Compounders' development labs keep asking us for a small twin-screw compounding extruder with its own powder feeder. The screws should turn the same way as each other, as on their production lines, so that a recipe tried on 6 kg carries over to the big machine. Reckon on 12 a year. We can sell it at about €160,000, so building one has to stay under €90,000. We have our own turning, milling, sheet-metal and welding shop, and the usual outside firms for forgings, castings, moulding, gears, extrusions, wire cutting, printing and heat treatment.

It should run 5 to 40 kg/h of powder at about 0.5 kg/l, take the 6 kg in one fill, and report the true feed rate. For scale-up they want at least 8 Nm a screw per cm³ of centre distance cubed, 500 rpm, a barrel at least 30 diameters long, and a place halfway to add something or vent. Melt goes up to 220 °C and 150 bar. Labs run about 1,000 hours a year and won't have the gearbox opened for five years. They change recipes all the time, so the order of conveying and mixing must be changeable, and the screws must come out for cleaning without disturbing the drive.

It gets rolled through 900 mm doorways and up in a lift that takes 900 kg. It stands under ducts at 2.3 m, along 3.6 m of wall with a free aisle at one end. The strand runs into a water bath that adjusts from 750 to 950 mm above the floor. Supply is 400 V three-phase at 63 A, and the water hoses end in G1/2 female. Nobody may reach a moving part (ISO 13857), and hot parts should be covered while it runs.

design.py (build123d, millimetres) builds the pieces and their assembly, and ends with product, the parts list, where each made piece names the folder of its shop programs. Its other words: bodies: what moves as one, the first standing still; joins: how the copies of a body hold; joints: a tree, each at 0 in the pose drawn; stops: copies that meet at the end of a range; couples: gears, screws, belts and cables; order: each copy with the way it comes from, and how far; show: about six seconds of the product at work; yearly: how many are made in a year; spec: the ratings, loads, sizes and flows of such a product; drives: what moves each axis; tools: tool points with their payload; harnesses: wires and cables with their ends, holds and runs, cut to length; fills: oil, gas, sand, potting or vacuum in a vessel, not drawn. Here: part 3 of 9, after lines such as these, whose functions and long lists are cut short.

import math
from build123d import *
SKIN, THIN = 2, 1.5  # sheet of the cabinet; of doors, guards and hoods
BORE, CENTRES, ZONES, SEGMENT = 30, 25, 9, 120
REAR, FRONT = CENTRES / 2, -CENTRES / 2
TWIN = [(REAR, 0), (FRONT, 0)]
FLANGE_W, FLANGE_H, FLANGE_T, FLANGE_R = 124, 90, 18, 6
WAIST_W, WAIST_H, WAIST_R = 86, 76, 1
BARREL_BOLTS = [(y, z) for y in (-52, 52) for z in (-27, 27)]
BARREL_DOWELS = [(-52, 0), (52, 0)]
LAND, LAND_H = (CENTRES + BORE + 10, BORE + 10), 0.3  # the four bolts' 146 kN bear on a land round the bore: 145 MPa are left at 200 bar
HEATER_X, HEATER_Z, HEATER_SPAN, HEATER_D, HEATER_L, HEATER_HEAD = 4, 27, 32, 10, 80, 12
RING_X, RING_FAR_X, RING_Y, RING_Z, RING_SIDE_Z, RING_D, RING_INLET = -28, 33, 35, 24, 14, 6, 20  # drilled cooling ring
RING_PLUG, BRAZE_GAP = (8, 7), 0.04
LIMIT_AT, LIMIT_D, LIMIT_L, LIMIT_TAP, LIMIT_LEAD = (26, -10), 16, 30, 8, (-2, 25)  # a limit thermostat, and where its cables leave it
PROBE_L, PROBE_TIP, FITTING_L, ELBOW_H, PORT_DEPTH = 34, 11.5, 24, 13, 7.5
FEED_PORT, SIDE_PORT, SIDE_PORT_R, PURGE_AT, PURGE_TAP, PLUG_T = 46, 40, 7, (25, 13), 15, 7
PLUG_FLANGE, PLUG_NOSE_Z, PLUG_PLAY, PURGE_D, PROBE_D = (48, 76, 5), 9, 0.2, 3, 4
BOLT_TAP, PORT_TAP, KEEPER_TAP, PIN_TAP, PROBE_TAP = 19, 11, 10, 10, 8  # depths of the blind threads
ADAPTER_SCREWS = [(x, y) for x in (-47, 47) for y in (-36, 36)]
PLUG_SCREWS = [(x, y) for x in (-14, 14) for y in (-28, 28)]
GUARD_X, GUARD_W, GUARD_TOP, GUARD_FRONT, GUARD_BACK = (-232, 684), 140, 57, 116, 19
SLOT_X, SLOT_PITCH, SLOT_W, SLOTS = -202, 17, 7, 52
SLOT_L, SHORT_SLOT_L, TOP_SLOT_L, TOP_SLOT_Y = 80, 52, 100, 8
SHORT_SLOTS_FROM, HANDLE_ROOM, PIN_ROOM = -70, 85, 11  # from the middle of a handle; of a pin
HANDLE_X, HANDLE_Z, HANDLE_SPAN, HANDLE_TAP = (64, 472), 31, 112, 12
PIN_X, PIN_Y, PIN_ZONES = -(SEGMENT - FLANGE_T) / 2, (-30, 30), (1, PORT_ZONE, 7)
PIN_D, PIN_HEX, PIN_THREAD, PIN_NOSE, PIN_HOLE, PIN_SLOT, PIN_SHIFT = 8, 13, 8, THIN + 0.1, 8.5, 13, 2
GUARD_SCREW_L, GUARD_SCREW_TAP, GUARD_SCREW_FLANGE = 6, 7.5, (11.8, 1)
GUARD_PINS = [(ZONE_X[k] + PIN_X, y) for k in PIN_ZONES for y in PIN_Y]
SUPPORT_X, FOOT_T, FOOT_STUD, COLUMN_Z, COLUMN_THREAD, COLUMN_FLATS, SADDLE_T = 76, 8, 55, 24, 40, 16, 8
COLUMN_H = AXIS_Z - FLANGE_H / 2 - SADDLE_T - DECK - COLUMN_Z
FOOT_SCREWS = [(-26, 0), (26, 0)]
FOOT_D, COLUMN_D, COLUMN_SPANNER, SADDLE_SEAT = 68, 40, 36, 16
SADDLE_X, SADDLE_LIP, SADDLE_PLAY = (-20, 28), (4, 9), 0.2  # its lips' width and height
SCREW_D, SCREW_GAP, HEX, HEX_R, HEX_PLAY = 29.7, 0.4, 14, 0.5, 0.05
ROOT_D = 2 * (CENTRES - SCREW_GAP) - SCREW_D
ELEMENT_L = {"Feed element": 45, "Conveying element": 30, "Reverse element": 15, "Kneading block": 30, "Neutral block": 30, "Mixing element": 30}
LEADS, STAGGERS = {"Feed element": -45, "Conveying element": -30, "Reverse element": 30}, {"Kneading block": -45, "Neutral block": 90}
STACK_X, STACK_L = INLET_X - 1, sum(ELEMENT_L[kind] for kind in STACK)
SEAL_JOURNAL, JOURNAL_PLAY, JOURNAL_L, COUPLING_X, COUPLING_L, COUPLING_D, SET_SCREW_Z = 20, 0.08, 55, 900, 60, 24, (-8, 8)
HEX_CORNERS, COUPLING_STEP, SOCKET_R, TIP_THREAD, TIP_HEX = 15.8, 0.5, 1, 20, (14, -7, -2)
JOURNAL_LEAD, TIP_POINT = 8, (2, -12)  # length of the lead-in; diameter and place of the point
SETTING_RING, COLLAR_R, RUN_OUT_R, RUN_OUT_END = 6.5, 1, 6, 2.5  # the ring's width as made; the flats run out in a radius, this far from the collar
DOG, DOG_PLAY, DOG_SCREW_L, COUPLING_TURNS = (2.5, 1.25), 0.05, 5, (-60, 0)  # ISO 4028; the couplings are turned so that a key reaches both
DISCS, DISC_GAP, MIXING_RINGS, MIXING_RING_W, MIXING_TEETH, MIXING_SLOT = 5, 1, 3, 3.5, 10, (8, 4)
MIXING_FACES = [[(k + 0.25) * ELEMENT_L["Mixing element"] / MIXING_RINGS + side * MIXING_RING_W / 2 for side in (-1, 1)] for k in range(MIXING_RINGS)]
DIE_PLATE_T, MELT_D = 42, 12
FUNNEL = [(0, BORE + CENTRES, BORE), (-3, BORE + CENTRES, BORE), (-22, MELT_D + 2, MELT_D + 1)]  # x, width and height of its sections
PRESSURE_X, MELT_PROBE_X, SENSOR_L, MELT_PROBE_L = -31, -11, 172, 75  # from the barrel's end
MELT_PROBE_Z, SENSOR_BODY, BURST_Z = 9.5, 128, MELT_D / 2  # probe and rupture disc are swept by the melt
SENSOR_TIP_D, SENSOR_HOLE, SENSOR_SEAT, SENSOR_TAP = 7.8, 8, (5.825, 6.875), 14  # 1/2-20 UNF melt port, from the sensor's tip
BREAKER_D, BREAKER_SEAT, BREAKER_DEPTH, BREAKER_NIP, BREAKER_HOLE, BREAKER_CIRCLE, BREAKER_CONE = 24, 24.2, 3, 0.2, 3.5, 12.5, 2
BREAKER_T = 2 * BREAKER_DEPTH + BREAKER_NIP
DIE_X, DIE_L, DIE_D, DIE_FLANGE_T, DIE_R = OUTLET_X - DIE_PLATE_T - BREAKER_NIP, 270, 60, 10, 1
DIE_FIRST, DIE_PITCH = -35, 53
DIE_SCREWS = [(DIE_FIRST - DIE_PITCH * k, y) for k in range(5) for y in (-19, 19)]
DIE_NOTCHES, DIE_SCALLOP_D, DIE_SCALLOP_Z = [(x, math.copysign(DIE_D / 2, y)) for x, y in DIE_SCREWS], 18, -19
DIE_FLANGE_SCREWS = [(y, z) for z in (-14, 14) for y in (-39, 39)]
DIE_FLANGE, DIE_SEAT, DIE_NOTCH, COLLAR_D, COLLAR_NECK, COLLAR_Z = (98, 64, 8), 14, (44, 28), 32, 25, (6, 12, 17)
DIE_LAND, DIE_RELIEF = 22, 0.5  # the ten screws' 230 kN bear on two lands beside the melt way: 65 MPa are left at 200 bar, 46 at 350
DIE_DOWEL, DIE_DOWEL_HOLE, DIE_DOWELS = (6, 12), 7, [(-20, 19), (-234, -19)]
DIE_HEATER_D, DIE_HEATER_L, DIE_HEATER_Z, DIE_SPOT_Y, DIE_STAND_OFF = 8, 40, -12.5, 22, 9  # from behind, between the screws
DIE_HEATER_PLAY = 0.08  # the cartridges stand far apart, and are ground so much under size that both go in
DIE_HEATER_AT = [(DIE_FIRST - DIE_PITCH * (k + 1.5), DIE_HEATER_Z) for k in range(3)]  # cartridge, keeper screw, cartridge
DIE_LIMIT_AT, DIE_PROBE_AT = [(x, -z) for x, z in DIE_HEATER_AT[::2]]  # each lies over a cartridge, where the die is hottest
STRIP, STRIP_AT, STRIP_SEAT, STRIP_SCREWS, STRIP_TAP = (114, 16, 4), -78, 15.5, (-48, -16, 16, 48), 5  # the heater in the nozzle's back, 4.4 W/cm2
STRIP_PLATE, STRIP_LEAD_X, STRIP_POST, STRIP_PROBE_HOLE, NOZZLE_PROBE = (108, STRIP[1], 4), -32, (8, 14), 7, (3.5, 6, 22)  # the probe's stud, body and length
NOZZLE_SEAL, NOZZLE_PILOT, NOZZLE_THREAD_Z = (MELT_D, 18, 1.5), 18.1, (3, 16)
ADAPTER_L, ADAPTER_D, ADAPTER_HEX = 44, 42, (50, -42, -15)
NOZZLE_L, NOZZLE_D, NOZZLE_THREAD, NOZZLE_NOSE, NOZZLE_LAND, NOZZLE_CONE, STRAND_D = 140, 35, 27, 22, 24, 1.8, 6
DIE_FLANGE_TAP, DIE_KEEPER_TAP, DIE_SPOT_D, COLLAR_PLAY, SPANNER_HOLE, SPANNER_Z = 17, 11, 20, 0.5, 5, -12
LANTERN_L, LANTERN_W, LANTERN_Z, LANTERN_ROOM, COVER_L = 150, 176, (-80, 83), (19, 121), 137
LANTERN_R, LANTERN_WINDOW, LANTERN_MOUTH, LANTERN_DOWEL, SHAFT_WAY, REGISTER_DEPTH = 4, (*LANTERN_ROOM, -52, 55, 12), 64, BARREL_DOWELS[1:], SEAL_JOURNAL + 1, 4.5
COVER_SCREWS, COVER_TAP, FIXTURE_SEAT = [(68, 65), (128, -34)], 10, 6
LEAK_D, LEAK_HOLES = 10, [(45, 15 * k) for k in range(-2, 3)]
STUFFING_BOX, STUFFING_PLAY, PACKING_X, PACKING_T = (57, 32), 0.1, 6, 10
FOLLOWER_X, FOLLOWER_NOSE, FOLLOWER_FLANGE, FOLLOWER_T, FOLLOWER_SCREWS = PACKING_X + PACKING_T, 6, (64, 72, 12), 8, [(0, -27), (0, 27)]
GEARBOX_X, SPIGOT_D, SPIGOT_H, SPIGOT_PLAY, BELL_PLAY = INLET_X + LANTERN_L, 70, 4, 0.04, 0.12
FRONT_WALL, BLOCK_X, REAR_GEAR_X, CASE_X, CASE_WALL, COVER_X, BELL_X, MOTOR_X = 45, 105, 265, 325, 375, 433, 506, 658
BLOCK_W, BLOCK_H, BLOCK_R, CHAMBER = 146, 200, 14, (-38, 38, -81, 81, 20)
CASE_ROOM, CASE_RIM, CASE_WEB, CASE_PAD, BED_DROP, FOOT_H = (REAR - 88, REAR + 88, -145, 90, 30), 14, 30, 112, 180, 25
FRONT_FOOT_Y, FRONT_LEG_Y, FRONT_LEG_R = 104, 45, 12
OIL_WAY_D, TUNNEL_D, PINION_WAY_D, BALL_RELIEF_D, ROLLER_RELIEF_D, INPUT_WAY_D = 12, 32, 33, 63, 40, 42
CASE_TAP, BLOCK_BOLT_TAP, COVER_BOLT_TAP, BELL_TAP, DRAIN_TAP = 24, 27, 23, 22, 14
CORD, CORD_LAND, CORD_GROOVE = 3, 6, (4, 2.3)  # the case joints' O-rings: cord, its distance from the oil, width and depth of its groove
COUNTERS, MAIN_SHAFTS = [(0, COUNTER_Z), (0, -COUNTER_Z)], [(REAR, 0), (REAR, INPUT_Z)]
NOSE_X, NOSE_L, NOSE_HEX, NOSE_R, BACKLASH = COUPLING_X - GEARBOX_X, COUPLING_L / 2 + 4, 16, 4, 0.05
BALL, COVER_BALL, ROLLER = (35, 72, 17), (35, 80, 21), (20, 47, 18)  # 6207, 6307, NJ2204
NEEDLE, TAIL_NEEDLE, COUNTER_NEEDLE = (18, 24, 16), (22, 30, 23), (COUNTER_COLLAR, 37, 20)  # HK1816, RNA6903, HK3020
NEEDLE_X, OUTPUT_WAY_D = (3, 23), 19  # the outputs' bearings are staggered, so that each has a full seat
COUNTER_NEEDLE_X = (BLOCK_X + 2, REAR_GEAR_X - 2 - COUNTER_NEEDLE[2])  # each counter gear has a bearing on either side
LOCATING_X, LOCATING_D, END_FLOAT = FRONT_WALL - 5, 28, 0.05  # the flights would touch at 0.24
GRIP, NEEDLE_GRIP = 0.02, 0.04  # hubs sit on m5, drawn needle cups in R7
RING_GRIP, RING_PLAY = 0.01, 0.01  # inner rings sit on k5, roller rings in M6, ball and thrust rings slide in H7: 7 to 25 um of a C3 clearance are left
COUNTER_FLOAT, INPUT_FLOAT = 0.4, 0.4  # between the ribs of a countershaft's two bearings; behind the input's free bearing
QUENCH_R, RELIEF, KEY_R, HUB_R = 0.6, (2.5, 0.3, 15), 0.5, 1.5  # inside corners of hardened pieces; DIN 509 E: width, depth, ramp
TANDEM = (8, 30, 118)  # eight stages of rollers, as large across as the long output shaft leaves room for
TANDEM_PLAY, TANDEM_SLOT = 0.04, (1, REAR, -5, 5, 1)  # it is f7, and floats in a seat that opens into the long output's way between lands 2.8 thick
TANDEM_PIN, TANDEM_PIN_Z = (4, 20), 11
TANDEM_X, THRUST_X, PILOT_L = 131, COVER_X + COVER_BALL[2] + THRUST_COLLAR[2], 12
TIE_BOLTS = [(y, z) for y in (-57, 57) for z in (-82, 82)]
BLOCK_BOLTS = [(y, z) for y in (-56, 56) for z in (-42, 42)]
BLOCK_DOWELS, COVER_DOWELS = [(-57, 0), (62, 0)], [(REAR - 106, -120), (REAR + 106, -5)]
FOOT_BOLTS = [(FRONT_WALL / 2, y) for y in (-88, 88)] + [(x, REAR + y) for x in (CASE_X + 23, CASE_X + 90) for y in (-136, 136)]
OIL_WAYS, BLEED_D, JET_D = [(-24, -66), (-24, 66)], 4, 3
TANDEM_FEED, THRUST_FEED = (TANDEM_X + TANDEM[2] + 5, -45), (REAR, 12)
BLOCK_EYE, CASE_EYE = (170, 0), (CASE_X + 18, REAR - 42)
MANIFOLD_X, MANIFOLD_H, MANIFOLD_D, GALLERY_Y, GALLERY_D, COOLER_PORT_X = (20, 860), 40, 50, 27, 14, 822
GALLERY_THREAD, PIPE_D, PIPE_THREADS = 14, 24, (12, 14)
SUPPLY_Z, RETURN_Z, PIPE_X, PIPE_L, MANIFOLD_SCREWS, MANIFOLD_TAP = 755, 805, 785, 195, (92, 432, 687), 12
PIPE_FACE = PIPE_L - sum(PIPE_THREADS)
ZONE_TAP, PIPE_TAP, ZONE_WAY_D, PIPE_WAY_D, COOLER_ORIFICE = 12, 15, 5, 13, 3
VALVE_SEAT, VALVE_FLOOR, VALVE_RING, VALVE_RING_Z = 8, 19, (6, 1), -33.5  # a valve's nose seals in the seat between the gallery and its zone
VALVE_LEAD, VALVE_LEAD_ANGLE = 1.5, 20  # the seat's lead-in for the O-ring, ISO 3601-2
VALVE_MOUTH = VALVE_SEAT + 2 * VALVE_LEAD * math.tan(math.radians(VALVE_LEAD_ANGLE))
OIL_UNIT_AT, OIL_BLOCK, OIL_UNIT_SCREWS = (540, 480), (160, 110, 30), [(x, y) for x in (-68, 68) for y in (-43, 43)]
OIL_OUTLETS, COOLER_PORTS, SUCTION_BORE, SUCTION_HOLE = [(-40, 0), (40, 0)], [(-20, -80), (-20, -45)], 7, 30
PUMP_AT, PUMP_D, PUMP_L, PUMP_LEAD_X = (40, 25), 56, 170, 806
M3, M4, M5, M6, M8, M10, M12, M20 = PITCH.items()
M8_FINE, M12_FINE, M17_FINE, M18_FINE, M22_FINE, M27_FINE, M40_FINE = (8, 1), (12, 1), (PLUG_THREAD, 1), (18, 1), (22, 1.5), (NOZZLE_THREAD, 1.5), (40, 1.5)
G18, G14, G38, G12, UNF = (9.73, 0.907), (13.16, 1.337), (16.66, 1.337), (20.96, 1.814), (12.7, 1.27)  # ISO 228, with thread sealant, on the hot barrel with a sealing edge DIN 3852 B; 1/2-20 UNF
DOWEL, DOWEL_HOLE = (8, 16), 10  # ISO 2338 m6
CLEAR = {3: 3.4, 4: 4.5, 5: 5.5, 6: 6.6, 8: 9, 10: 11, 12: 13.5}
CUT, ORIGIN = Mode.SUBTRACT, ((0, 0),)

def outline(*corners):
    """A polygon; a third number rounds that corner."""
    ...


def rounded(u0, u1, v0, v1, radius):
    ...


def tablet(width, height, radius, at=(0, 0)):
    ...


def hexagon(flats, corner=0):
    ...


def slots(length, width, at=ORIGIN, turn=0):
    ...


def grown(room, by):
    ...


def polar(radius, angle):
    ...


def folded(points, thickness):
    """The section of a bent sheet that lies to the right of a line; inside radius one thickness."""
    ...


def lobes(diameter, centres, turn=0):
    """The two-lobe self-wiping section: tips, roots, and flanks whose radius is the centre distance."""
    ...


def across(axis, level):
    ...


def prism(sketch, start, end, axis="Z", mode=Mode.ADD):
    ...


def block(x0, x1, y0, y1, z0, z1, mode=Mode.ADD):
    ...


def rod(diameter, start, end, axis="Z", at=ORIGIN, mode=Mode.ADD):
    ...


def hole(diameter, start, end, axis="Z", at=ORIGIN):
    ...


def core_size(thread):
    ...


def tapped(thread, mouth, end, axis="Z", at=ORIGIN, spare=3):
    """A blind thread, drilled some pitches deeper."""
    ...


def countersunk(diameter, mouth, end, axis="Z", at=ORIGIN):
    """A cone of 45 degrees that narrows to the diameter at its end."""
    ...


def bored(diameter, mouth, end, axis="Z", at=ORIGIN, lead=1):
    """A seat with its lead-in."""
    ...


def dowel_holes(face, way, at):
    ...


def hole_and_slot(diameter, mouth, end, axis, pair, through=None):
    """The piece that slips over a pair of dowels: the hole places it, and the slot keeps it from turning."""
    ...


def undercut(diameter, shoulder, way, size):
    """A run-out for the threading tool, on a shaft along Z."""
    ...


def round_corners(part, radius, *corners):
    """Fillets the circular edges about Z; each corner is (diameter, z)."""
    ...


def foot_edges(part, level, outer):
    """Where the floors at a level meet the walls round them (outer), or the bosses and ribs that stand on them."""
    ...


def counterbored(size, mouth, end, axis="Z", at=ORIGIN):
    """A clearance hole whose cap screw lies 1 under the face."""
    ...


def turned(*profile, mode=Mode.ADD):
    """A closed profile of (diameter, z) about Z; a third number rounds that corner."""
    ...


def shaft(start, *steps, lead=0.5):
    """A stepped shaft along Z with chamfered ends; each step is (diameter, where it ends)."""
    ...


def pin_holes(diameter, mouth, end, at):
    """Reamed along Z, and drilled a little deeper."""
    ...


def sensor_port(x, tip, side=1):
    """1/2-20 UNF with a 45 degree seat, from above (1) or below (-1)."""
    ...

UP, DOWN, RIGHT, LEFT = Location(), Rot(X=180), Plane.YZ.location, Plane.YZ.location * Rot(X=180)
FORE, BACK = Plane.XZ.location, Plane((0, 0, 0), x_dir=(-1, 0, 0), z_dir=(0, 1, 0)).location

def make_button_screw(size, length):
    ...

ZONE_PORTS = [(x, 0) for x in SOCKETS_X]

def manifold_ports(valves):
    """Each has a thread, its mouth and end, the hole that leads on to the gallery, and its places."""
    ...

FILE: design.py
def make_manifold(valves):
    """A bar behind the socket wall, with a port for each zone; the supply bar has a valve behind each. The gallery opens at both ends for descaling."""
    start, end = MANIFOLD_X
    with BuildPart() as part:
        block(start, end, 0, MANIFOLD_D, -MANIFOLD_H / 2, MANIFOLD_H / 2)
        hole(GALLERY_D, start, end, "X", [(GALLERY_Y, 0)])
        for mouth, inward in ((start, 1), (end, -1)):
            tapped(G38, mouth, mouth + inward * GALLERY_THREAD, "X", [(GALLERY_Y, 0)])
        for thread, mouth, floor, way, places in manifold_ports(valves):
            tapped(thread, mouth, floor, "Y", places, 1.5)
            hole(way, mouth, GALLERY_Y, "Y", places)
        if valves:
            hole(G14[0], MANIFOLD_D, MANIFOLD_D - ZONE_TAP, "Y", ZONE_PORTS)
            hole(core_size(G14), MANIFOLD_D, VALVE_FLOOR, "Y", ZONE_PORTS)
            hole(VALVE_SEAT, VALVE_FLOOR, ZONE_TAP, "Y", ZONE_PORTS)
            with Locations(*[Pos(x, VALVE_FLOOR, z) * FORE for x, z in ZONE_PORTS]):
                Cone(VALVE_MOUTH / 2, VALVE_SEAT / 2, VALVE_LEAD, align=(Align.CENTER, Align.CENTER, Align.MIN), mode=CUT)
        tapped(M6, 0, MANIFOLD_TAP, "Y", [(x, 0) for x in MANIFOLD_SCREWS])
    return part.part


def make_water_pipe():
    """G1/2 at both ends."""
    with BuildPart() as part:
        shaft(-PIPE_THREADS[0], (G12[0], 0), (PIPE_D, PIPE_FACE), (G12[0], PIPE_FACE + PIPE_THREADS[1]))
        for shoulder, way in ((0, -1), (PIPE_FACE, 1)):
            undercut(G12[0], shoulder, way, (3, 1.3))
        hole(GALLERY_D, -PIPE_THREADS[0], PIPE_L)
    return part.part


def make_solenoid_valve():
    """The water enters its side from the gallery, and leaves by its tip."""
    tip, cord = VALVE_RING_Z - 2.5, VALVE_RING[1]
    with BuildPart() as part:
        shaft(tip, (VALVE_SEAT - 0.1, -10), (G14[0], 0), (12, 52))
        undercut(VALVE_SEAT, VALVE_RING_Z - 0.7 * cord, 1, (1.4 * cord, 0.8 * cord))
        prism(hexagon(19), 0, 7)
        prism(tablet(30, 30, 4), 9, 45)
        block(15, 42, -14, 14, 13, 41)
        hole(3, -VALVE_SEAT, VALVE_SEAT, "Y", [(0, GALLERY_Y - MANIFOLD_D)])
        hole(3, tip, tip + 6)
    return part.part


def make_o_ring(bore, cord):
    with BuildPart() as part:
        Torus((bore + cord) / 2, cord / 2)
    return part.part


def make_pressure_switch():
    with BuildPart() as part:
        shaft(-10, (G38[0], 0), (26, 55))
        prism(hexagon(27), 0, 12)
    return part.part


def make_oil_unit():
    """Plate cooler, pump and filter on one block. Its oil ports look through the splash sheet, so that no water leaves the wet bay."""
    width, height, depth = OIL_BLOCK
    with BuildPart() as part:
        prism(tablet(width, height, 6), -depth, 0)
        prism(rounded(-70, 0, -height / 2, height / 2, 6), -95, -depth)
        rod(PUMP_D, -PUMP_L, -depth, at=[PUMP_AT])
        rod(46, -110, -depth, at=[(PUMP_AT[0], -30)])
        hole(M6[0], -14, 0, at=OIL_UNIT_SCREWS)
        hole(G38[0], -DRAIN_TAP, 0)
        hole(G18[0], -PORT_DEPTH, 0, at=OIL_OUTLETS)
        hole(G18[0], height / 2 - PORT_DEPTH, height / 2, "Y", COOLER_PORTS)
        hole(8, -44, height / 2, "Y", COOLER_PORTS)  # the water's way between the plates
        hole(8, COOLER_PORTS[0][1], COOLER_PORTS[1][1], at=[(COOLER_PORTS[0][0], -38)])
    return part.part


def make_sunk_plug():
    """DIN 906; it lies under the face."""
    with BuildPart() as part:
        shaft(-5, (G18[0], -0.2))
        prism(hexagon(5), -3.5, 0, mode=CUT)
    return part.part


def make_hose_fitting(thread, flats, reach, bore=5.5):
    with BuildPart() as part:
        shaft(-reach, (thread[0], 0), (bore + 5.5, FITTING_L))
        prism(hexagon(flats), 0, 9)
        hole(bore, -reach, FITTING_L)
    return part.part


def make_hose_elbow():
    """Its hose leaves toward +X."""
    with BuildPart() as part:
        shaft(-6, (G18[0], 0), (13, ELBOW_H + 7))
        prism(hexagon(14), 0, 5)
        rod(11, 0, FITTING_L, "X", [(0, ELBOW_H)])
        hole(6, -6, ELBOW_H + 3.5)
        hole(5.5, 0, FITTING_L, "X", [(0, ELBOW_H)])
    return part.part


# ================================================================ barrel: each segment about its middle, the melt moving toward -x
def segment_body(sides=(-1, 1)):
    """A block with a waist between its flanges: above, below, and on these sides. Its outlet end seals on a land."""
    neck = SEGMENT / 2 - FLANGE_T
    prism(tablet(FLANGE_W, FLANGE_H, FLANGE_R), LAND_H - SEGMENT / 2, SEGMENT / 2, "X")
    prism(slots(*LAND), -SEGMENT / 2, 0, "X")
    for axis, floor in (("Y", -WAIST_H / 2), ("Y", WAIST_H / 2), *[("Z", side * WAIST_W / 2) for side in sides]):
        prism(rounded(-neck, neck, *sorted((floor, 2 * floor)), WAIST_R), -FLANGE_W, FLANGE_W, axis, CUT)


def heater_seats(rows):
    return [(HEATER_X + side * HEATER_SPAN / 2, z) for side in (-1, 1) for z in rows]


def probe_seat(face, at):
    tapped(M8_FINE, face, face - PROBE_TAP, "Y", [at], 2)
    hole(PROBE_D, face - PROBE_TIP, face, "Y", [at])


def cooling_ring(plugged=WAIST_W / 2):
    """The water passes under the bore, along its front, over it at the far end and back along its rear. Each leg has an axis, a mouth, an end and a place."""
    end, back, top, past = SEGMENT / 2, WAIST_W / 2, WAIST_H / 2, 4
    return [("Z", -top, past - RING_Z, (RING_X, RING_INLET)), ("Y", plugged, -RING_Y - 1 if plugged > 0 else RING_INLET + 1, (RING_X, -RING_Z)),
            ("Z", -top, past - RING_SIDE_Z, (RING_X, -RING_Y)), ("X", end, RING_X - 1, (-RING_Y, -RING_SIDE_Z)),
            ("Z", top, -RING_SIDE_Z - past, (RING_FAR_X, -RING_Y)), ("Y", back, -RING_Y - 1, (RING_FAR_X, RING_Z)),
            ("Z", top, RING_SIDE_Z - past, (RING_FAR_X, RING_Y - 2)), ("X", end, RING_X - 1, (RING_Y - 2, RING_SIDE_Z)), ("Y", back, RING_Y - 3, (RING_X, RING_SIDE_Z))]


def brazed_legs(plugged=WAIST_W / 2):
    """All but inlet and outlet, and the one that a screw plug closes in the front of the cold feed segment."""
    return cooling_ring(plugged)[1 + (plugged < 0) : -1]


def make_ring_plug():
    """It is vacuum-brazed into its seat with nickel filler, before the bore is hardened."""
    with BuildPart() as part:
        rod(RING_PLUG[0] - BRAZE_GAP, 0, RING_PLUG[1])
        chamfer(part.edges().sort_by(Axis.Z)[0], 0.4)
    return part.part


def segment_drillings(heater_rows, plugged=WAIST_W / 2):
    """The figure-eight bore, dowel holes, seats for heaters, thermocouple and limit thermostat, and the cooling ring."""
    end, back = SEGMENT / 2, WAIST_W / 2
    bored(BORE, -end, end, "X", TWIN, 0.5)
    dowel_holes(-end, 1, BARREL_DOWELS)
    hole_and_slot(DOWEL[0], end, end - DOWEL_HOLE, "X", BARREL_DOWELS)
    hole(HEATER_D, -back - 1, back, "Y", heater_seats(heater_rows))
    tapped(M4, back, back - KEEPER_TAP, "Y", [(HEATER_X, z) for z in heater_rows])
    probe_seat(back, (HEATER_X, 0))
    tapped(M4, back, back - LIMIT_TAP, "Y", [LIMIT_AT])
    for leg in cooling_ring(plugged):
        axis, mouth, far, at = leg
        floor = mouth + math.copysign(PORT_DEPTH, far - mouth)
        hole(RING_D, mouth, far, axis, [at])
        if leg in brazed_legs(plugged):
            hole(RING_PLUG[0], mouth, floor, axis, [at])
        else:
            tapped(G18, mouth, floor, axis, [at], 2)


def flange_holes():
    """Each segment is bolted to the one before it."""
    hole(CLEAR[10], SEGMENT / 2 - FLANGE_T, SEGMENT / 2, "X", BARREL_BOLTS)
    hole(M10[0], -SEGMENT / 2, FLANGE_T - SEGMENT / 2, "X", BARREL_BOLTS)


def make_barrel_segment():
    with BuildPart() as part:
        segment_body()
        segment_drillings((-HEATER_Z, HEATER_Z))
        flange_holes()
        tapped(M6, FLANGE_H / 2, FLANGE_H / 2 - PIN_TAP, at=[(PIN_X, y) for y in PIN_Y])
    return part.part


def make_port_segment():
    with BuildPart() as part:
        segment_body()
        segment_drillings((-HEATER_Z,))
        flange_holes()
        prism(tablet(SIDE_PORT, SIDE_PORT, SIDE_PORT_R), 0, WAIST_H / 2, mode=CUT)
        chamfer(part.edges(Select.LAST).group_by(Axis.Z)[-1], WAIST_R)
        tapped(M6, WAIST_H / 2, WAIST_H / 2 - PORT_TAP, at=PLUG_SCREWS)
        tapped(M6, FLANGE_H / 2, FLANGE_H / 2 - PIN_TAP, at=[(PIN_X, y) for y in PIN_Y])
    return part.part


def make_feed_segment():
    end, front = SEGMENT / 2, -FLANGE_W / 2
    with BuildPart() as part:
        segment_body([1])
        block(-end, end, front, -front, WAIST_H / 2, FLANGE_H / 2, CUT)
        segment_drillings((-HEATER_Z,), front)
        for side in (-1, 1):
            tapped(M10, side * end, side * (end - BOLT_TAP), "X", BARREL_BOLTS, 2)
        hole(FEED_PORT, 0, WAIST_H / 2)
        tapped(M6, WAIST_H / 2, WAIST_H / 2 - PORT_TAP, at=ADAPTER_SCREWS)
        tapped(G14, front, front + PURGE_TAP, "Y", [PURGE_AT])
        hole(PURGE_D, front, FRONT, "Y", [PURGE_AT])  # purge gas
    return part.part


def make_port_plug():
    with BuildPart() as part:
        prism(tablet(*PLUG_FLANGE), WAIST_H / 2, WAIST_H / 2 + PLUG_T)
        prism(tablet(SIDE_PORT - PLUG_PLAY, SIDE_PORT - PLUG_PLAY, SIDE_PORT_R), PLUG_NOSE_Z, WAIST_H / 2)
        fillet(part.edges(Select.LAST).group_by(Axis.Z)[-1], WAIST_R)
        hole(BORE, -SIDE_PORT, SIDE_PORT, "X", TWIN)
        hole(CLEAR[6], WAIST_H / 2, WAIST_H / 2 + PLUG_T, at=PLUG_SCREWS)
    return part.part


def make_heater():
    """Two cartridges on one keeper, which holds their joint to the braided lead."""
    with BuildPart() as part:
        prism(slots(HEATER_SPAN + 14, 14), 0, HEATER_HEAD)
        rod(HEATER_D - 0.04, -HEATER_L, 0, at=[(-HEATER_SPAN / 2, 0), (HEATER_SPAN / 2, 0)])
        hole(CLEAR[4], 0, HEATER_HEAD)
    return part.part


def make_thermocouple():
    with BuildPart() as part:
        shaft(-PROBE_TIP, (3.9, -6), (8, 0), (10, 12), (13, 26), (6, PROBE_L))
        prism(hexagon(12), 0, 5)
    return part.part


def make_limit_thermostat():
    """A snap disc on a stud, under a ceramic hood with terminals that loop the circuit on to the next."""
    with BuildPart() as part:
        shaft(-6, (M4[0], 0), (LIMIT_D, 10), (12, 18), (LIMIT_D, LIMIT_L))
        prism(hexagon(13), 10, 18)
    return part.part


def make_barrel_guard():
    side, places = GUARD_W / 2, [SLOT_X + SLOT_PITCH * k for k in range(SLOTS)]
    beside = [min((x - handle for handle in HANDLE_X), key=abs) for x in places]
    with BuildPart() as part:
        prism(folded([(-side, GUARD_TOP - GUARD_FRONT), (-side, GUARD_TOP), (side, GUARD_TOP), (side, GUARD_TOP - GUARD_BACK)], THIN), *GUARD_X, "X")
        prism(slots(SLOT_L, SLOT_W, [(x, 0) for x, off in zip(places, beside) if abs(off) > HANDLE_ROOM], 90), -side, THIN - side, "Y", CUT)
        prism(slots(SHORT_SLOT_L, SLOT_W, [(x, (SHORT_SLOT_L - SLOT_L) / 2) for x, off in zip(places, beside) if SHORT_SLOTS_FROM < off <= HANDLE_ROOM], 90), -side, THIN - side, "Y", CUT)
        prism(slots(TOP_SLOT_L, SLOT_W, [(x, TOP_SLOT_Y) for x in places if all(abs(x - pin) > PIN_ROOM for pin, _ in GUARD_PINS)], 90), GUARD_TOP - THIN, GUARD_TOP, mode=CUT)
        hole(PIN_HOLE, GUARD_TOP - THIN, GUARD_TOP, at=GUARD_PINS[:2])
        prism(slots(PIN_SLOT, PIN_HOLE, [(x - PIN_SHIFT, y) for x, y in GUARD_PINS[2:]]), GUARD_TOP - THIN, GUARD_TOP, mode=CUT)  # the hot barrel grows
        hole(CLEAR[5], -side, THIN - side, "Y", [(x + end * HANDLE_SPAN / 2, HANDLE_Z) for x in HANDLE_X for end in (-1, 1)])
    return part.part


def make_guard_pin():
    """The guard's screw tightens on its nose, so that the sheet is held down but slides as the barrel grows."""
    seat = GUARD_TOP - THIN - FLANGE_H / 2
    with BuildPart() as part:
        shaft(-PIN_THREAD, (M6[0], seat), lead=1)
        prism(hexagon(PIN_HEX), 0, seat)
        rod(PIN_D, seat, seat + PIN_NOSE)
        undercut(M6[0], 0, -1, (2, 0.7))
        tapped(M5, seat + PIN_NOSE, seat + PIN_NOSE - GUARD_SCREW_TAP, spare=2)
    return part.part


def make_guard_screw():
    with BuildPart() as part:
        add(make_button_screw(5, GUARD_SCREW_L))
        rod(GUARD_SCREW_FLANGE[0], 0, GUARD_SCREW_FLANGE[1])
    return part.part


def make_handle():
    end, reach, bar = HANDLE_SPAN / 2, 30, 12
    with BuildPart() as part:
        with BuildLine():
            FilletPolyline((-end, 0, 0), (-end, 0, reach), (end, 0, reach), (end, 0, 0), radius=14)
        with BuildSketch():
            with Locations((-end, 0)):
                Circle(bar / 2)
        sweep()
        rod(18, 0, 4, at=[(-end, 0), (end, 0)])
        hole(M5[0], 0, HANDLE_TAP, at=[(-end, 0), (end, 0)])
    return part.part


def make_support_foot():
    with BuildPart() as part:
        shaft(0, (FOOT_D, FOOT_T), (M20[0], FOOT_STUD), lead=1.5)
        hole(CLEAR[6], 0, FOOT_T, at=FOOT_SCREWS)
    return part.part


def make_support_column():
    with BuildPart() as part:
        shaft(0, (COLUMN_D, COLUMN_H), (SADDLE_SEAT - 0.1, COLUMN_H + SADDLE_T - 1))
        tapped(M20, 0, COLUMN_THREAD)
        for side in (-1, 1):
            block(side * COLUMN_SPANNER / 2, side * COLUMN_D, -COLUMN_D, COLUMN_D, 0, COLUMN_FLATS, CUT)
    return part.part


def make_support_saddle():
    """Two flanges slide on it as the barrel grows."""
    side, (width, height) = FLANGE_W / 2 + SADDLE_PLAY, SADDLE_LIP
    with BuildPart() as part:
        block(*SADDLE_X, -side - width, side + width, -SADDLE_T, height)
        block(*SADDLE_X, -side, side, 0, height, CUT)
        hole(SADDLE_SEAT, -SADDLE_T, 0)
    return part.part


# ================================================================ screws: z points toward the gearbox
def flights(diameter, centres, length, lead):
    return Solid.extrude_linear_with_rotation(lobes(diameter, centres).face(), (0, 0, 0), (0, 0, length), 360 * length / lead)


def make_screw_element(name):
    with BuildPart() as part:
        add(flights(SCREW_D, CENTRES - SCREW_GAP, ELEMENT_L[name], LEADS[name]))
        prism(hexagon(HEX, HEX_R), 0, ELEMENT_L[name], mode=CUT)
    return part.part


def make_kneading_block(name):
    step = ELEMENT_L[name] / DISCS
    with BuildPart() as part:
        rod(ROOT_D - 0.5, 0, ELEMENT_L[name])
        for k in range(DISCS):
            prism(lobes(SCREW_D, CENTRES - SCREW_GAP, STAGGERS[name] * k), step * k + DISC_GAP / 2, step * (k + 1) - DISC_GAP / 2)
        prism(hexagon(HEX, HEX_R), 0, ELEMENT_L[name], mode=CUT)
    return part.part


def make_mixing_element():
    """Three toothed rings; turned end for end on the other shaft, its rings run between these."""
    length = ELEMENT_L["Mixing element"]
    with BuildSketch() as teeth:
        Circle(SCREW_D / 2)
        with PolarLocations(SCREW_D / 2, MIXING_TEETH):
            SlotOverall(*MIXING_SLOT, mode=CUT)
    with BuildPart() as part:
        rod(ROOT_D, 0, length)
        for ring in MIXING_FACES:
            prism(teeth.sketch, *ring)
        round_corners(part, QUENCH_R, *[(ROOT_D, z) for ring in MIXING_FACES for z in ring])
        prism(hexagon(HEX, HEX_R), 0, length, mode=CUT)
    return part.part


def flat_cut(start, end, *run_outs):
    """What the cutter takes off one flat of a screw shaft; at these of its ends the flat rises to the hexagon's corners on the cutter's radius."""
    flat = (HEX - HEX_PLAY) / 2
    past = RUN_OUT_R - math.sqrt(RUN_OUT_R**2 - (RUN_OUT_R + flat - HEX_CORNERS / 2) ** 2)
    low, high = (z + way * (past if z in run_outs else RUN_OUT_R + 1) for z, way in ((start, -1), (end, 1)))
    return [(x, z, RUN_OUT_R) for x, z in ((flat, low), (flat + 3 * RUN_OUT_R, low), (flat + 3 * RUN_OUT_R, high), (flat, high))]


SHAFT_ENDS = 1 - STACK_L, COUPLING_X - STACK_X
FLAT_CUTS = [flat_cut(*sorted(ends), ends[1]) for ends in zip(SHAFT_ENDS, (SETTING_RING - RUN_OUT_END, JOURNAL_L + RUN_OUT_END))]


def dog_hole(flats, z, turn=0):
    """In the flat toward +Y of a hexagon about Z, for a coupling screw's point."""
    with Locations(Rot(Z=turn) * Pos(0, (flats - HEX_PLAY) / 2, z) * BACK):
        Cylinder(DOG[0] / 2, 2 * DOG[1], mode=CUT)

def make_screw_shaft():
    """The stack bears through the setting ring on the collar, which runs in the packing."""
    (tip, tail), collar = SHAFT_ENDS, SEAL_JOURNAL - JOURNAL_PLAY
    with BuildPart() as cutter:
        for corners in FLAT_CUTS:
            prism(outline(*corners), -HEX / 2, HEX / 2, "X")
    with BuildPart() as part:
        turned((0, tip), (HEX - 1, tip), (HEX_CORNERS, tip + 2), (HEX_CORNERS, SETTING_RING, COLLAR_R), (collar, SETTING_RING), (collar, JOURNAL_L - JOURNAL_LEAD),
               (HEX_CORNERS, JOURNAL_L, NOSE_R), (HEX_CORNERS, tail - 2), (HEX - 1, tail), (0, tail))
        with PolarLocations(0, 6):
            add(cutter.part, mode=CUT)
        tapped(M8, tip, tip + TIP_THREAD)
        dog_hole(HEX, tail + SET_SCREW_Z[0])
    return part.part


def make_setting_ring():
    """With both screws coupled to the gearbox, one of the two is ground until the flights have the same gap on either side."""
    with BuildPart() as part:
        rod(SEAL_JOURNAL - JOURNAL_PLAY, 0, SETTING_RING)
        bored(HEX_CORNERS + HEX_PLAY, SETTING_RING, 0, lead=COLLAR_R)
    return part.part


def make_dog_screw():
    """z from its point."""
    with BuildPart() as part:
        shaft(0, (DOG[0] - DOG_PLAY, DOG[1]), (M4[0], DOG_SCREW_L), lead=0.2)
        prism(hexagon(2), DOG_SCREW_L - 1.5, DOG_SCREW_L, mode=CUT)
    return part.part


def make_screw_tip():
    """It clamps the stack; the melt's drag tightens it."""
    flats, nose, collar = TIP_HEX
    with BuildPart() as part:
        turned((0, TIP_POINT[1]), TIP_POINT, (flats - 1, nose), (flats - 1, collar), (ROOT_D - 0.5, collar), (ROOT_D - 0.5, 0),
               (M8[0], 0), (M8[0], TIP_THREAD - 4), (M8[0] - 2, TIP_THREAD - 3), (0, TIP_THREAD - 3))
        prism(hexagon(flats), nose, collar)
        undercut(M8[0], 0, 1, (4, 0.9))
    return part.part


def make_coupling():
    """The screw shaft butts on the output's nose inside it; a dog-point screw in each keeps them together."""
    with BuildPart() as part:
        shaft(-COUPLING_L / 2, (COUPLING_D, COUPLING_L / 2))
        prism(hexagon(HEX), -COUPLING_L / 2, COUPLING_L / 2, mode=CUT)
        prism(hexagon(NOSE_HEX, SOCKET_R), -COUPLING_STEP, COUPLING_L / 2, mode=CUT)
        for end, flats in ((-1, HEX), (1, NOSE_HEX)):
            countersunk(flats - 0.6, end * COUPLING_L / 2, end * (COUPLING_L / 2 - 1.8))
        hole(M4[0], 0, COUPLING_D / 2, "Y", [(0, z) for z in SET_SCREW_Z])
    return part.part


# ================================================================ die
def make_die_plate():
    with BuildPart() as part:
        prism(tablet(FLANGE_W, FLANGE_H, FLANGE_R), -DIE_PLATE_T, 0, "X")
        loft([(across("X", x) * slots(*size)).face() for x, *size in FUNNEL], ruled=True, mode=CUT)
        hole(MELT_D, -DIE_PLATE_T, 0, "X")
        bored(BREAKER_D, -DIE_PLATE_T, BREAKER_DEPTH - DIE_PLATE_T, "X", lead=0.5)
        countersunk(MELT_D, BREAKER_DEPTH - DIE_PLATE_T, BREAKER_DEPTH + BREAKER_CONE - DIE_PLATE_T, "X")
        counterbored(10, -DIE_PLATE_T, 0, "X", BARREL_BOLTS)
        hole_and_slot(DOWEL[0], 0, -DOWEL_HOLE, "X", BARREL_DOWELS, through=-DIE_PLATE_T)
        tapped(M8, -DIE_PLATE_T, DIE_FLANGE_TAP - DIE_PLATE_T, "X", DIE_FLANGE_SCREWS)
        sensor_port(PRESSURE_X, MELT_D / 2)
        sensor_port(MELT_PROBE_X, MELT_PROBE_Z)
        sensor_port(PRESSURE_X, BURST_Z, -1)
    return part.part


BREAKER_HOLES = [(0, 0), *[polar(BREAKER_CIRCLE / 2, 60 * k) for k in range(6)]]


def make_breaker_plate():
    """It takes the swirl out of the melt, centres the die and lifts out for cleaning. The die's flange screws nip its rim, which is the joint's seal."""
    with BuildPart() as part:
        shaft(-BREAKER_T / 2, (BREAKER_D - SPIGOT_PLAY, BREAKER_T / 2))
        hole(BREAKER_HOLE, -BREAKER_T / 2, BREAKER_T / 2, at=BREAKER_HOLES)
    return part.part


def sensor_nose(stem=0):
    turned((0, 0), (SENSOR_TIP_D, 0), (SENSOR_TIP_D, SENSOR_SEAT[0]), (10.5, SENSOR_SEAT[0] + (10.5 - SENSOR_TIP_D) / 2), (10.5, 16), (UNF[0], 16), (UNF[0], 28), (0, 28))
    if stem:
        rod(11, 28, stem)


def make_burst_plug():
    """Its disc is flush with the melt way, and it vents toward the floor."""
    length = FLANGE_H / 2 - BURST_Z
    with BuildPart() as part:
        sensor_nose(length)
        hole(4.8, 0.5, length)
        prism(hexagon(6), length - 6, length, mode=CUT)
    return part.part


def make_pressure_sensor():
    with BuildPart() as part:
        sensor_nose(60)
        prism(Rot(Z=30) * hexagon(19), 44, 78)
        shaft(78, (14, 90), (22, SENSOR_BODY), (12, SENSOR_BODY + 9))
    return part.part


def make_pressure_plug():
    with BuildPart() as part:
        shaft(SENSOR_BODY, (17, SENSOR_L - 18), (12, SENSOR_L), lead=1)
        hole(12, SENSOR_BODY, SENSOR_BODY + 10)
    return part.part


def make_melt_probe():
    with BuildPart() as part:
        sensor_nose(50)
        prism(Rot(Z=30) * hexagon(14), 36, 50)
        shaft(50, (9, MELT_PROBE_L))
    return part.part


def die_half(part, side):
    """Half of the long die, above (1) or below (-1) its parting face; it opens for cleaning. The seats at its ends are turned with the halves dowelled together."""
    rod(DIE_D, -DIE_L, 0, "X")
    prism(tablet(*DIE_FLANGE), -DIE_FLANGE_T, 0, "X")
    fillet(foot_edges(part, -DIE_FLANGE_T, False), DIE_R)
    hole(MELT_D, -DIE_L, 0, "X")
    hole(BREAKER_SEAT, -BREAKER_DEPTH, 0, "X")
    countersunk(MELT_D, -BREAKER_DEPTH, -BREAKER_DEPTH - BREAKER_CONE, "X")
    hole(NOZZLE_PILOT, -DIE_L, COLLAR_Z[2] - DIE_L, "X")
    hole(COLLAR_NECK, -DIE_L, COLLAR_Z[1] + COLLAR_PLAY - DIE_L, "X")
    hole(COLLAR_D, COLLAR_Z[0] - DIE_L, COLLAR_Z[1] - DIE_L, "X")
    hole(CLEAR[8], -DIE_FLANGE_T, 0, "X", DIE_FLANGE_SCREWS)
    block(-DIE_L, 0, -DIE_D, DIE_D, 0, -side * DIE_D, CUT)


def make_upper_die():
    with BuildPart() as seats:
        prism(slots(*DIE_NOTCH, DIE_NOTCHES, 90), DIE_SEAT, DIE_D)
        fillet(seats.edges().group_by(Axis.Z)[0], DIE_R)
    with BuildPart() as part:
        die_half(part, 1)
        hole_and_slot(DIE_DOWEL[0], 0, DIE_DOWEL_HOLE, "Z", DIE_DOWELS)
        add(seats.part, mode=CUT)
        hole(CLEAR[8], 0, DIE_SEAT, at=DIE_SCREWS)
        for side in (-1, 1):
            block(-DIE_L, 0, side * DIE_LAND / 2, side * DIE_D, 0, DIE_RELIEF, CUT)
        hole(DIE_SPOT_D, DIE_SPOT_Y, DIE_D, "Y", [DIE_LIMIT_AT, DIE_PROBE_AT])
        tapped(M4, DIE_SPOT_Y, DIE_SPOT_Y - LIMIT_TAP, "Y", [DIE_LIMIT_AT])
        probe_seat(DIE_SPOT_Y, DIE_PROBE_AT)
    return part.part


def make_lower_die():
    with BuildPart() as part:
        die_half(part, -1)
        pin_holes(DIE_DOWEL[0], 0, -DIE_DOWEL_HOLE, DIE_DOWELS)
        hole(M8[0], DIE_SCALLOP_Z, 0, at=DIE_SCREWS)
        hole(DIE_SCALLOP_D, -DIE_D / 2, DIE_SCALLOP_Z, at=DIE_SCREWS)
        hole(DIE_SPOT_D, DIE_SPOT_Y, DIE_D, "Y", DIE_HEATER_AT)
        hole(DIE_HEATER_D, DIE_SPOT_Y, DIE_SPOT_Y - DIE_HEATER_L - 1, "Y", DIE_HEATER_AT[::2])
        tapped(M4, DIE_SPOT_Y, DIE_SPOT_Y - DIE_KEEPER_TAP, "Y", DIE_HEATER_AT[1:2])
    return part.part


def make_die_heater():
    """Two cartridges on a keeper that stands off the round die."""
    ends = [(-DIE_PITCH, 0), (DIE_PITCH, 0)]
    with BuildPart() as part:
        prism(slots(2 * DIE_PITCH + 14, 14), DIE_STAND_OFF, DIE_STAND_OFF + HEATER_HEAD)
        rod(12, 0, DIE_STAND_OFF, at=[*ends, *ORIGIN])
        rod(DIE_HEATER_D - DIE_HEATER_PLAY, -DIE_HEATER_L, 0, at=ends)
        hole(CLEAR[4], 0, DIE_STAND_OFF + HEATER_HEAD)
    return part.part


def make_nozzle_adapter():
    """A captive nut: its collar pulls on the groove in the die while its thread drives the nozzle's nose onto the copper ring, with 14 kN at 75 Nm. No melt touches it."""
    flats, *ends = ADAPTER_HEX
    with BuildPart() as part:
        shaft(-ADAPTER_L, (ADAPTER_D, -COLLAR_PLAY), (COLLAR_NECK - 0.1, COLLAR_Z[0]), (COLLAR_D - 0.2, COLLAR_Z[1] - COLLAR_PLAY))
        prism(hexagon(flats), *ends)
        hole(NOZZLE_SEAL[1] + 1, -ADAPTER_L, COLLAR_Z[1])
        tapped(M27_FINE, -ADAPTER_L, NOZZLE_NOSE - 3 - ADAPTER_L, spare=2)
    return part.part


def strip_seat():
    return slots(STRIP[0] + 1, STRIP[1] + 0.4, [(0, STRIP_AT)], 90)


def make_nozzle():
    """Its shoulder stands clear of the adapter, so that only the nose bears."""
    land, nose, (start, end), neck = NOZZLE_LAND - NOZZLE_L, ADAPTER_L + COLLAR_Z[2] - NOZZLE_SEAL[2], NOZZLE_THREAD_Z, NOZZLE_THREAD - 2.5
    with BuildPart() as part:
        shaft(-NOZZLE_L, (NOZZLE_D, -1), (neck, start), (NOZZLE_THREAD, end), (NOZZLE_SEAL[1], nose))
        round_corners(part, QUENCH_R, (neck, -1), (NOZZLE_SEAL[1], end))
        turned((0, nose), (MELT_D, nose), (MELT_D, land + NOZZLE_CONE), (STRAND_D, land), (STRAND_D, -NOZZLE_L), (0, -NOZZLE_L), mode=CUT)
        hole(SPANNER_HOLE, NOZZLE_D / 2 - SPANNER_HOLE, NOZZLE_D, "X", [(0, SPANNER_Z)])  # for a hook spanner DIN 1810 B
        prism(strip_seat(), STRIP_SEAT, NOZZLE_D, "X", CUT)
        tapped(M3, STRIP_SEAT, STRIP_SEAT - STRIP_TAP, "X", [(0, STRIP_AT + z) for z in STRIP_SCREWS], 2)
        tapped(M4, STRIP_SEAT, STRIP_SEAT - STRIP_TAP, "X", [(0, STRIP_AT)], 2)
    return part.part


def make_nozzle_heater():
    """Left on for good, it takes the nozzle to 275 C, so it needs no thermostat."""
    with BuildPart() as part:
        prism(slots(*STRIP[:2]), 0, STRIP[2])
        rod(STRIP_POST[0], 0, STRIP_POST[1], at=[(STRIP_LEAD_X, 0)])
        hole(CLEAR[3], 0, STRIP[2], at=[(x, 0) for x in STRIP_SCREWS])
        hole(STRIP_PROBE_HOLE, 0, STRIP[2])
    return part.part


def make_heater_plate():
    """It presses the strip onto the nozzle over its whole length."""
    length, width, thickness = STRIP_PLATE
    with BuildPart() as part:
        block(-length / 2, length / 2, -width / 2, width / 2, 0, thickness)
        hole(CLEAR[3], 0, thickness, at=[(x, 0) for x in STRIP_SCREWS])
        hole(STRIP_PROBE_HOLE, 0, thickness)
        hole(STRIP_POST[0] + 0.5, 0, thickness, at=[(STRIP_LEAD_X, 0)])
    return part.part


def make_nozzle_probe():
    stud, body, length = NOZZLE_PROBE
    with BuildPart() as part:
        shaft(-stud, (M4[0], 0), (body, length))
        prism(hexagon(7), length - 12, length - 6)
    return part.part


# ================================================================ lantern: x from the barrel's inlet face
def make_lantern():
    """One block: register, stuffing box and shaft ways are bored in one holding, and its ends are lapped parallel. Packing and couplings are reached through its window."""
    front, back = LANTERN_ROOM
    with BuildPart() as part:
        prism(rounded(-LANTERN_W / 2, LANTERN_W / 2, *LANTERN_Z, LANTERN_R), 0, LANTERN_L, "X")
        prism(rounded(*LANTERN_WINDOW), -LANTERN_W / 2, LANTERN_W / 2, "Y", CUT)
        prism(slots(*STUFFING_BOX), PACKING_X, front, "X", CUT)
        hole(SHAFT_WAY, 0, front, "X", TWIN)
        hole(CLEAR[10], 0, front, "X", BARREL_BOLTS)
        hole(CLEAR[12], 0, FIXTURE_SEAT, "X", BARREL_BOLTS)  # the mill's holding screws lie in these
        with Locations(*[Pos(FIXTURE_SEAT, *at) * RIGHT for at in BARREL_BOLTS]):
            Cone(CLEAR[12] / 2, 0, 0.3 * CLEAR[12], align=(Align.CENTER, Align.CENTER, Align.MIN), mode=CUT)  # the drill's point
        hole(DOWEL[0], 0, DOWEL_HOLE, "X", BARREL_DOWELS)
        hole(M6[0], 0, front, "X", FOLLOWER_SCREWS)
        hole(LANTERN_MOUTH, back, LANTERN_L, "X")
        bored(SPIGOT_D, LANTERN_L, LANTERN_L - REGISTER_DEPTH, "X")
        hole(CLEAR[12], back, LANTERN_L, "X", BARREL_BOLTS)
        hole(DOWEL[0], LANTERN_L - DOWEL_HOLE, LANTERN_L, "X", LANTERN_DOWEL)  # it sets the twin bores level with the twin shafts
        hole(LEAK_D, LANTERN_Z[0], LANTERN_WINDOW[2], at=LEAK_HOLES)  # what passes the packing falls out
        for way in (-1, 1):
            tapped(M5, way * LANTERN_W / 2, way * (LANTERN_W / 2 - COVER_TAP), "Y", COVER_SCREWS)
    return part.part


def make_lantern_cover():
    side, bottom, top = LANTERN_W / 2 + THIN, LANTERN_Z[0] - 2, LANTERN_Z[1] + THIN
    with BuildPart() as part:
        prism(folded([(-side, bottom), (-side, top), (side, top), (side, bottom)], THIN), 0, COVER_L, "X")
        hole(CLEAR[5], -side, side, "Y", COVER_SCREWS)
    return part.part


def in_stuffing_box():
    return slots(*[size - STUFFING_PLAY for size in STUFFING_BOX])


def make_packing():
    with BuildPart() as part:
        prism(in_stuffing_box(), 0, PACKING_T)
        bored(SEAL_JOURNAL, 0, PACKING_T, at=TWIN)
    return part.part


def make_packing_follower():
    """Its flange stands off the wall, so that the screws close the packing onto both journals."""
    with BuildPart() as part:
        prism(in_stuffing_box(), 0, FOLLOWER_NOSE)
        prism(tablet(*FOLLOWER_FLANGE), FOLLOWER_NOSE, FOLLOWER_NOSE + FOLLOWER_T)
        hole(SEAL_JOURNAL + 0.5, 0, FOLLOWER_NOSE + FOLLOWER_T, at=TWIN)
        hole(CLEAR[6], 0, FOLLOWER_NOSE + FOLLOWER_T, at=FOLLOWER_SCREWS)
    return part.part


# ================================================================ gearbox: cases along x and shafts along z, both from its front face
def cord_groove(room, face):
    width, depth = CORD_GROOVE
    prism(grown(room, CORD_LAND + width / 2) - grown(room, CORD_LAND - width / 2), face - depth, face, "X", CUT)


def machined_off(face, way):
    """Takes a casting's stock off a face across X."""
    block(face, face + way * 20, -200, 200, -250, 200, CUT)


def make_front_case():
    side, top, sole = BLOCK_W / 2, BLOCK_H / 2, FOOT_H - BED_DROP
    half = [(FRONT_FOOT_Y, -BED_DROP), (FRONT_FOOT_Y, sole), (FRONT_LEG_Y, sole, FRONT_LEG_R), (FRONT_LEG_Y, -top, FRONT_LEG_R), (side, -top, BLOCK_R), (side, top, BLOCK_R)]
    with BuildPart() as part:
        prism(outline(*half, *[(-y, *rest) for y, *rest in reversed(half)]), 0, FRONT_WALL, "X")
        prism(tablet(BLOCK_W, BLOCK_H, BLOCK_R), FRONT_WALL, BLOCK_X, "X")
        rod(SPIGOT_D - SPIGOT_PLAY, -SPIGOT_H, 0, "X")
        prism(rounded(*CHAMBER), FRONT_WALL, BLOCK_X, "X", CUT)
        cord_groove(CHAMBER, BLOCK_X)
        hole(OUTPUT_WAY_D, -SPIGOT_H, FRONT_WALL, "X", TWIN)
        for floor, at in zip((NEEDLE_X[0] + NEEDLE[2], 0), TWIN):
            bored(NEEDLE[1] - NEEDLE_GRIP, -SPIGOT_H, floor, "X", [at], 0.3)
        hole(LOCATING_D + 1, LOCATING_X, FRONT_WALL, "X", TWIN[1:])
        bored(NEEDLE[1] - NEEDLE_GRIP, LOCATING_X, NEEDLE_X[1], "X", TWIN[1:], 0.3)
        bored(ROLLER[1] - RING_GRIP, FRONT_WALL, FRONT_WALL - ROLLER[2] - COUNTER_FLOAT, "X", COUNTERS)
        hole(ROLLER_RELIEF_D, FRONT_WALL - ROLLER[2] - 2, FRONT_WALL, "X", COUNTERS)
        counterbored(12, 0, BLOCK_X, "X", TIE_BOLTS)
        tapped(M12, 0, CASE_TAP, "X", BARREL_BOLTS)
        dowel_holes(0, 1, LANTERN_DOWEL)
        hole_and_slot(DOWEL[0], BLOCK_X, BLOCK_X - DOWEL_HOLE, "X", BLOCK_DOWELS)
        hole(CLEAR[12], -BED_DROP, sole, at=FOOT_BOLTS[:2])
    return part.part


def make_thrust_block():
    """It takes the front screw's thrust beside the long output shaft. The short output draws the tandem bearing out with it, and that the tail bearing."""
    side, top = BLOCK_W / 2, BLOCK_H / 2
    with BuildPart() as part:
        prism(tablet(BLOCK_W, BLOCK_H, BLOCK_R), BLOCK_X, CASE_X, "X")
        prism(rounded(*CHAMBER), REAR_GEAR_X, CASE_X, "X", CUT)
        cord_groove(CHAMBER, CASE_X)
        bored(TAIL_NEEDLE[1] - RING_GRIP, BLOCK_X, TANDEM_X + TANDEM[2], "X", TWIN[1:], 0.2)
        hole(OIL_WAY_D, BLOCK_X, TANDEM_FEED[0] + 2, "X", TWIN[1:])
        hole(OIL_WAY_D, BLOCK_X, REAR_GEAR_X, "X", OIL_WAYS)
        hole(OUTPUT_WAY_D, BLOCK_X, REAR_GEAR_X, "X", TWIN[:1])
        prism(rounded(*TANDEM_SLOT), BLOCK_X, REAR_GEAR_X, "X", CUT)
        hole(TANDEM_PIN[0], TANDEM_X + TANDEM[2], REAR_GEAR_X, "X", [(FRONT, TANDEM_PIN_Z)])
        hole(TUNNEL_D, BLOCK_X, REAR_GEAR_X, "X", COUNTERS)
        for mouth, floor in ((BLOCK_X, COUNTER_NEEDLE_X[0] + COUNTER_NEEDLE[2]), (REAR_GEAR_X, COUNTER_NEEDLE_X[1])):
            bored(COUNTER_NEEDLE[1] - NEEDLE_GRIP, mouth, floor, "X", COUNTERS, 0.5)
        tapped(M12, BLOCK_X, BLOCK_X + CASE_TAP, "X", TIE_BOLTS)
        tapped(M12, CASE_X, CASE_X - BLOCK_BOLT_TAP, "X", BLOCK_BOLTS)
        dowel_holes(BLOCK_X, 1, BLOCK_DOWELS)
        hole_and_slot(DOWEL[0], CASE_X, CASE_X - DOWEL_HOLE, "X", BLOCK_DOWELS)
        tapped(M12, top, top - CASE_TAP, at=[BLOCK_EYE])
        hole(RING_D, top, -RING_D / 2, at=[TANDEM_FEED])
        tapped(G18, top, top - PORT_DEPTH, at=[TANDEM_FEED])
        hole(JET_D, -side, FRONT, "Y", [(TANDEM_FEED[0], 0)])
        tapped(G18, -side, PORT_DEPTH - side, "Y", [(TANDEM_FEED[0], 0)])
    return part.part
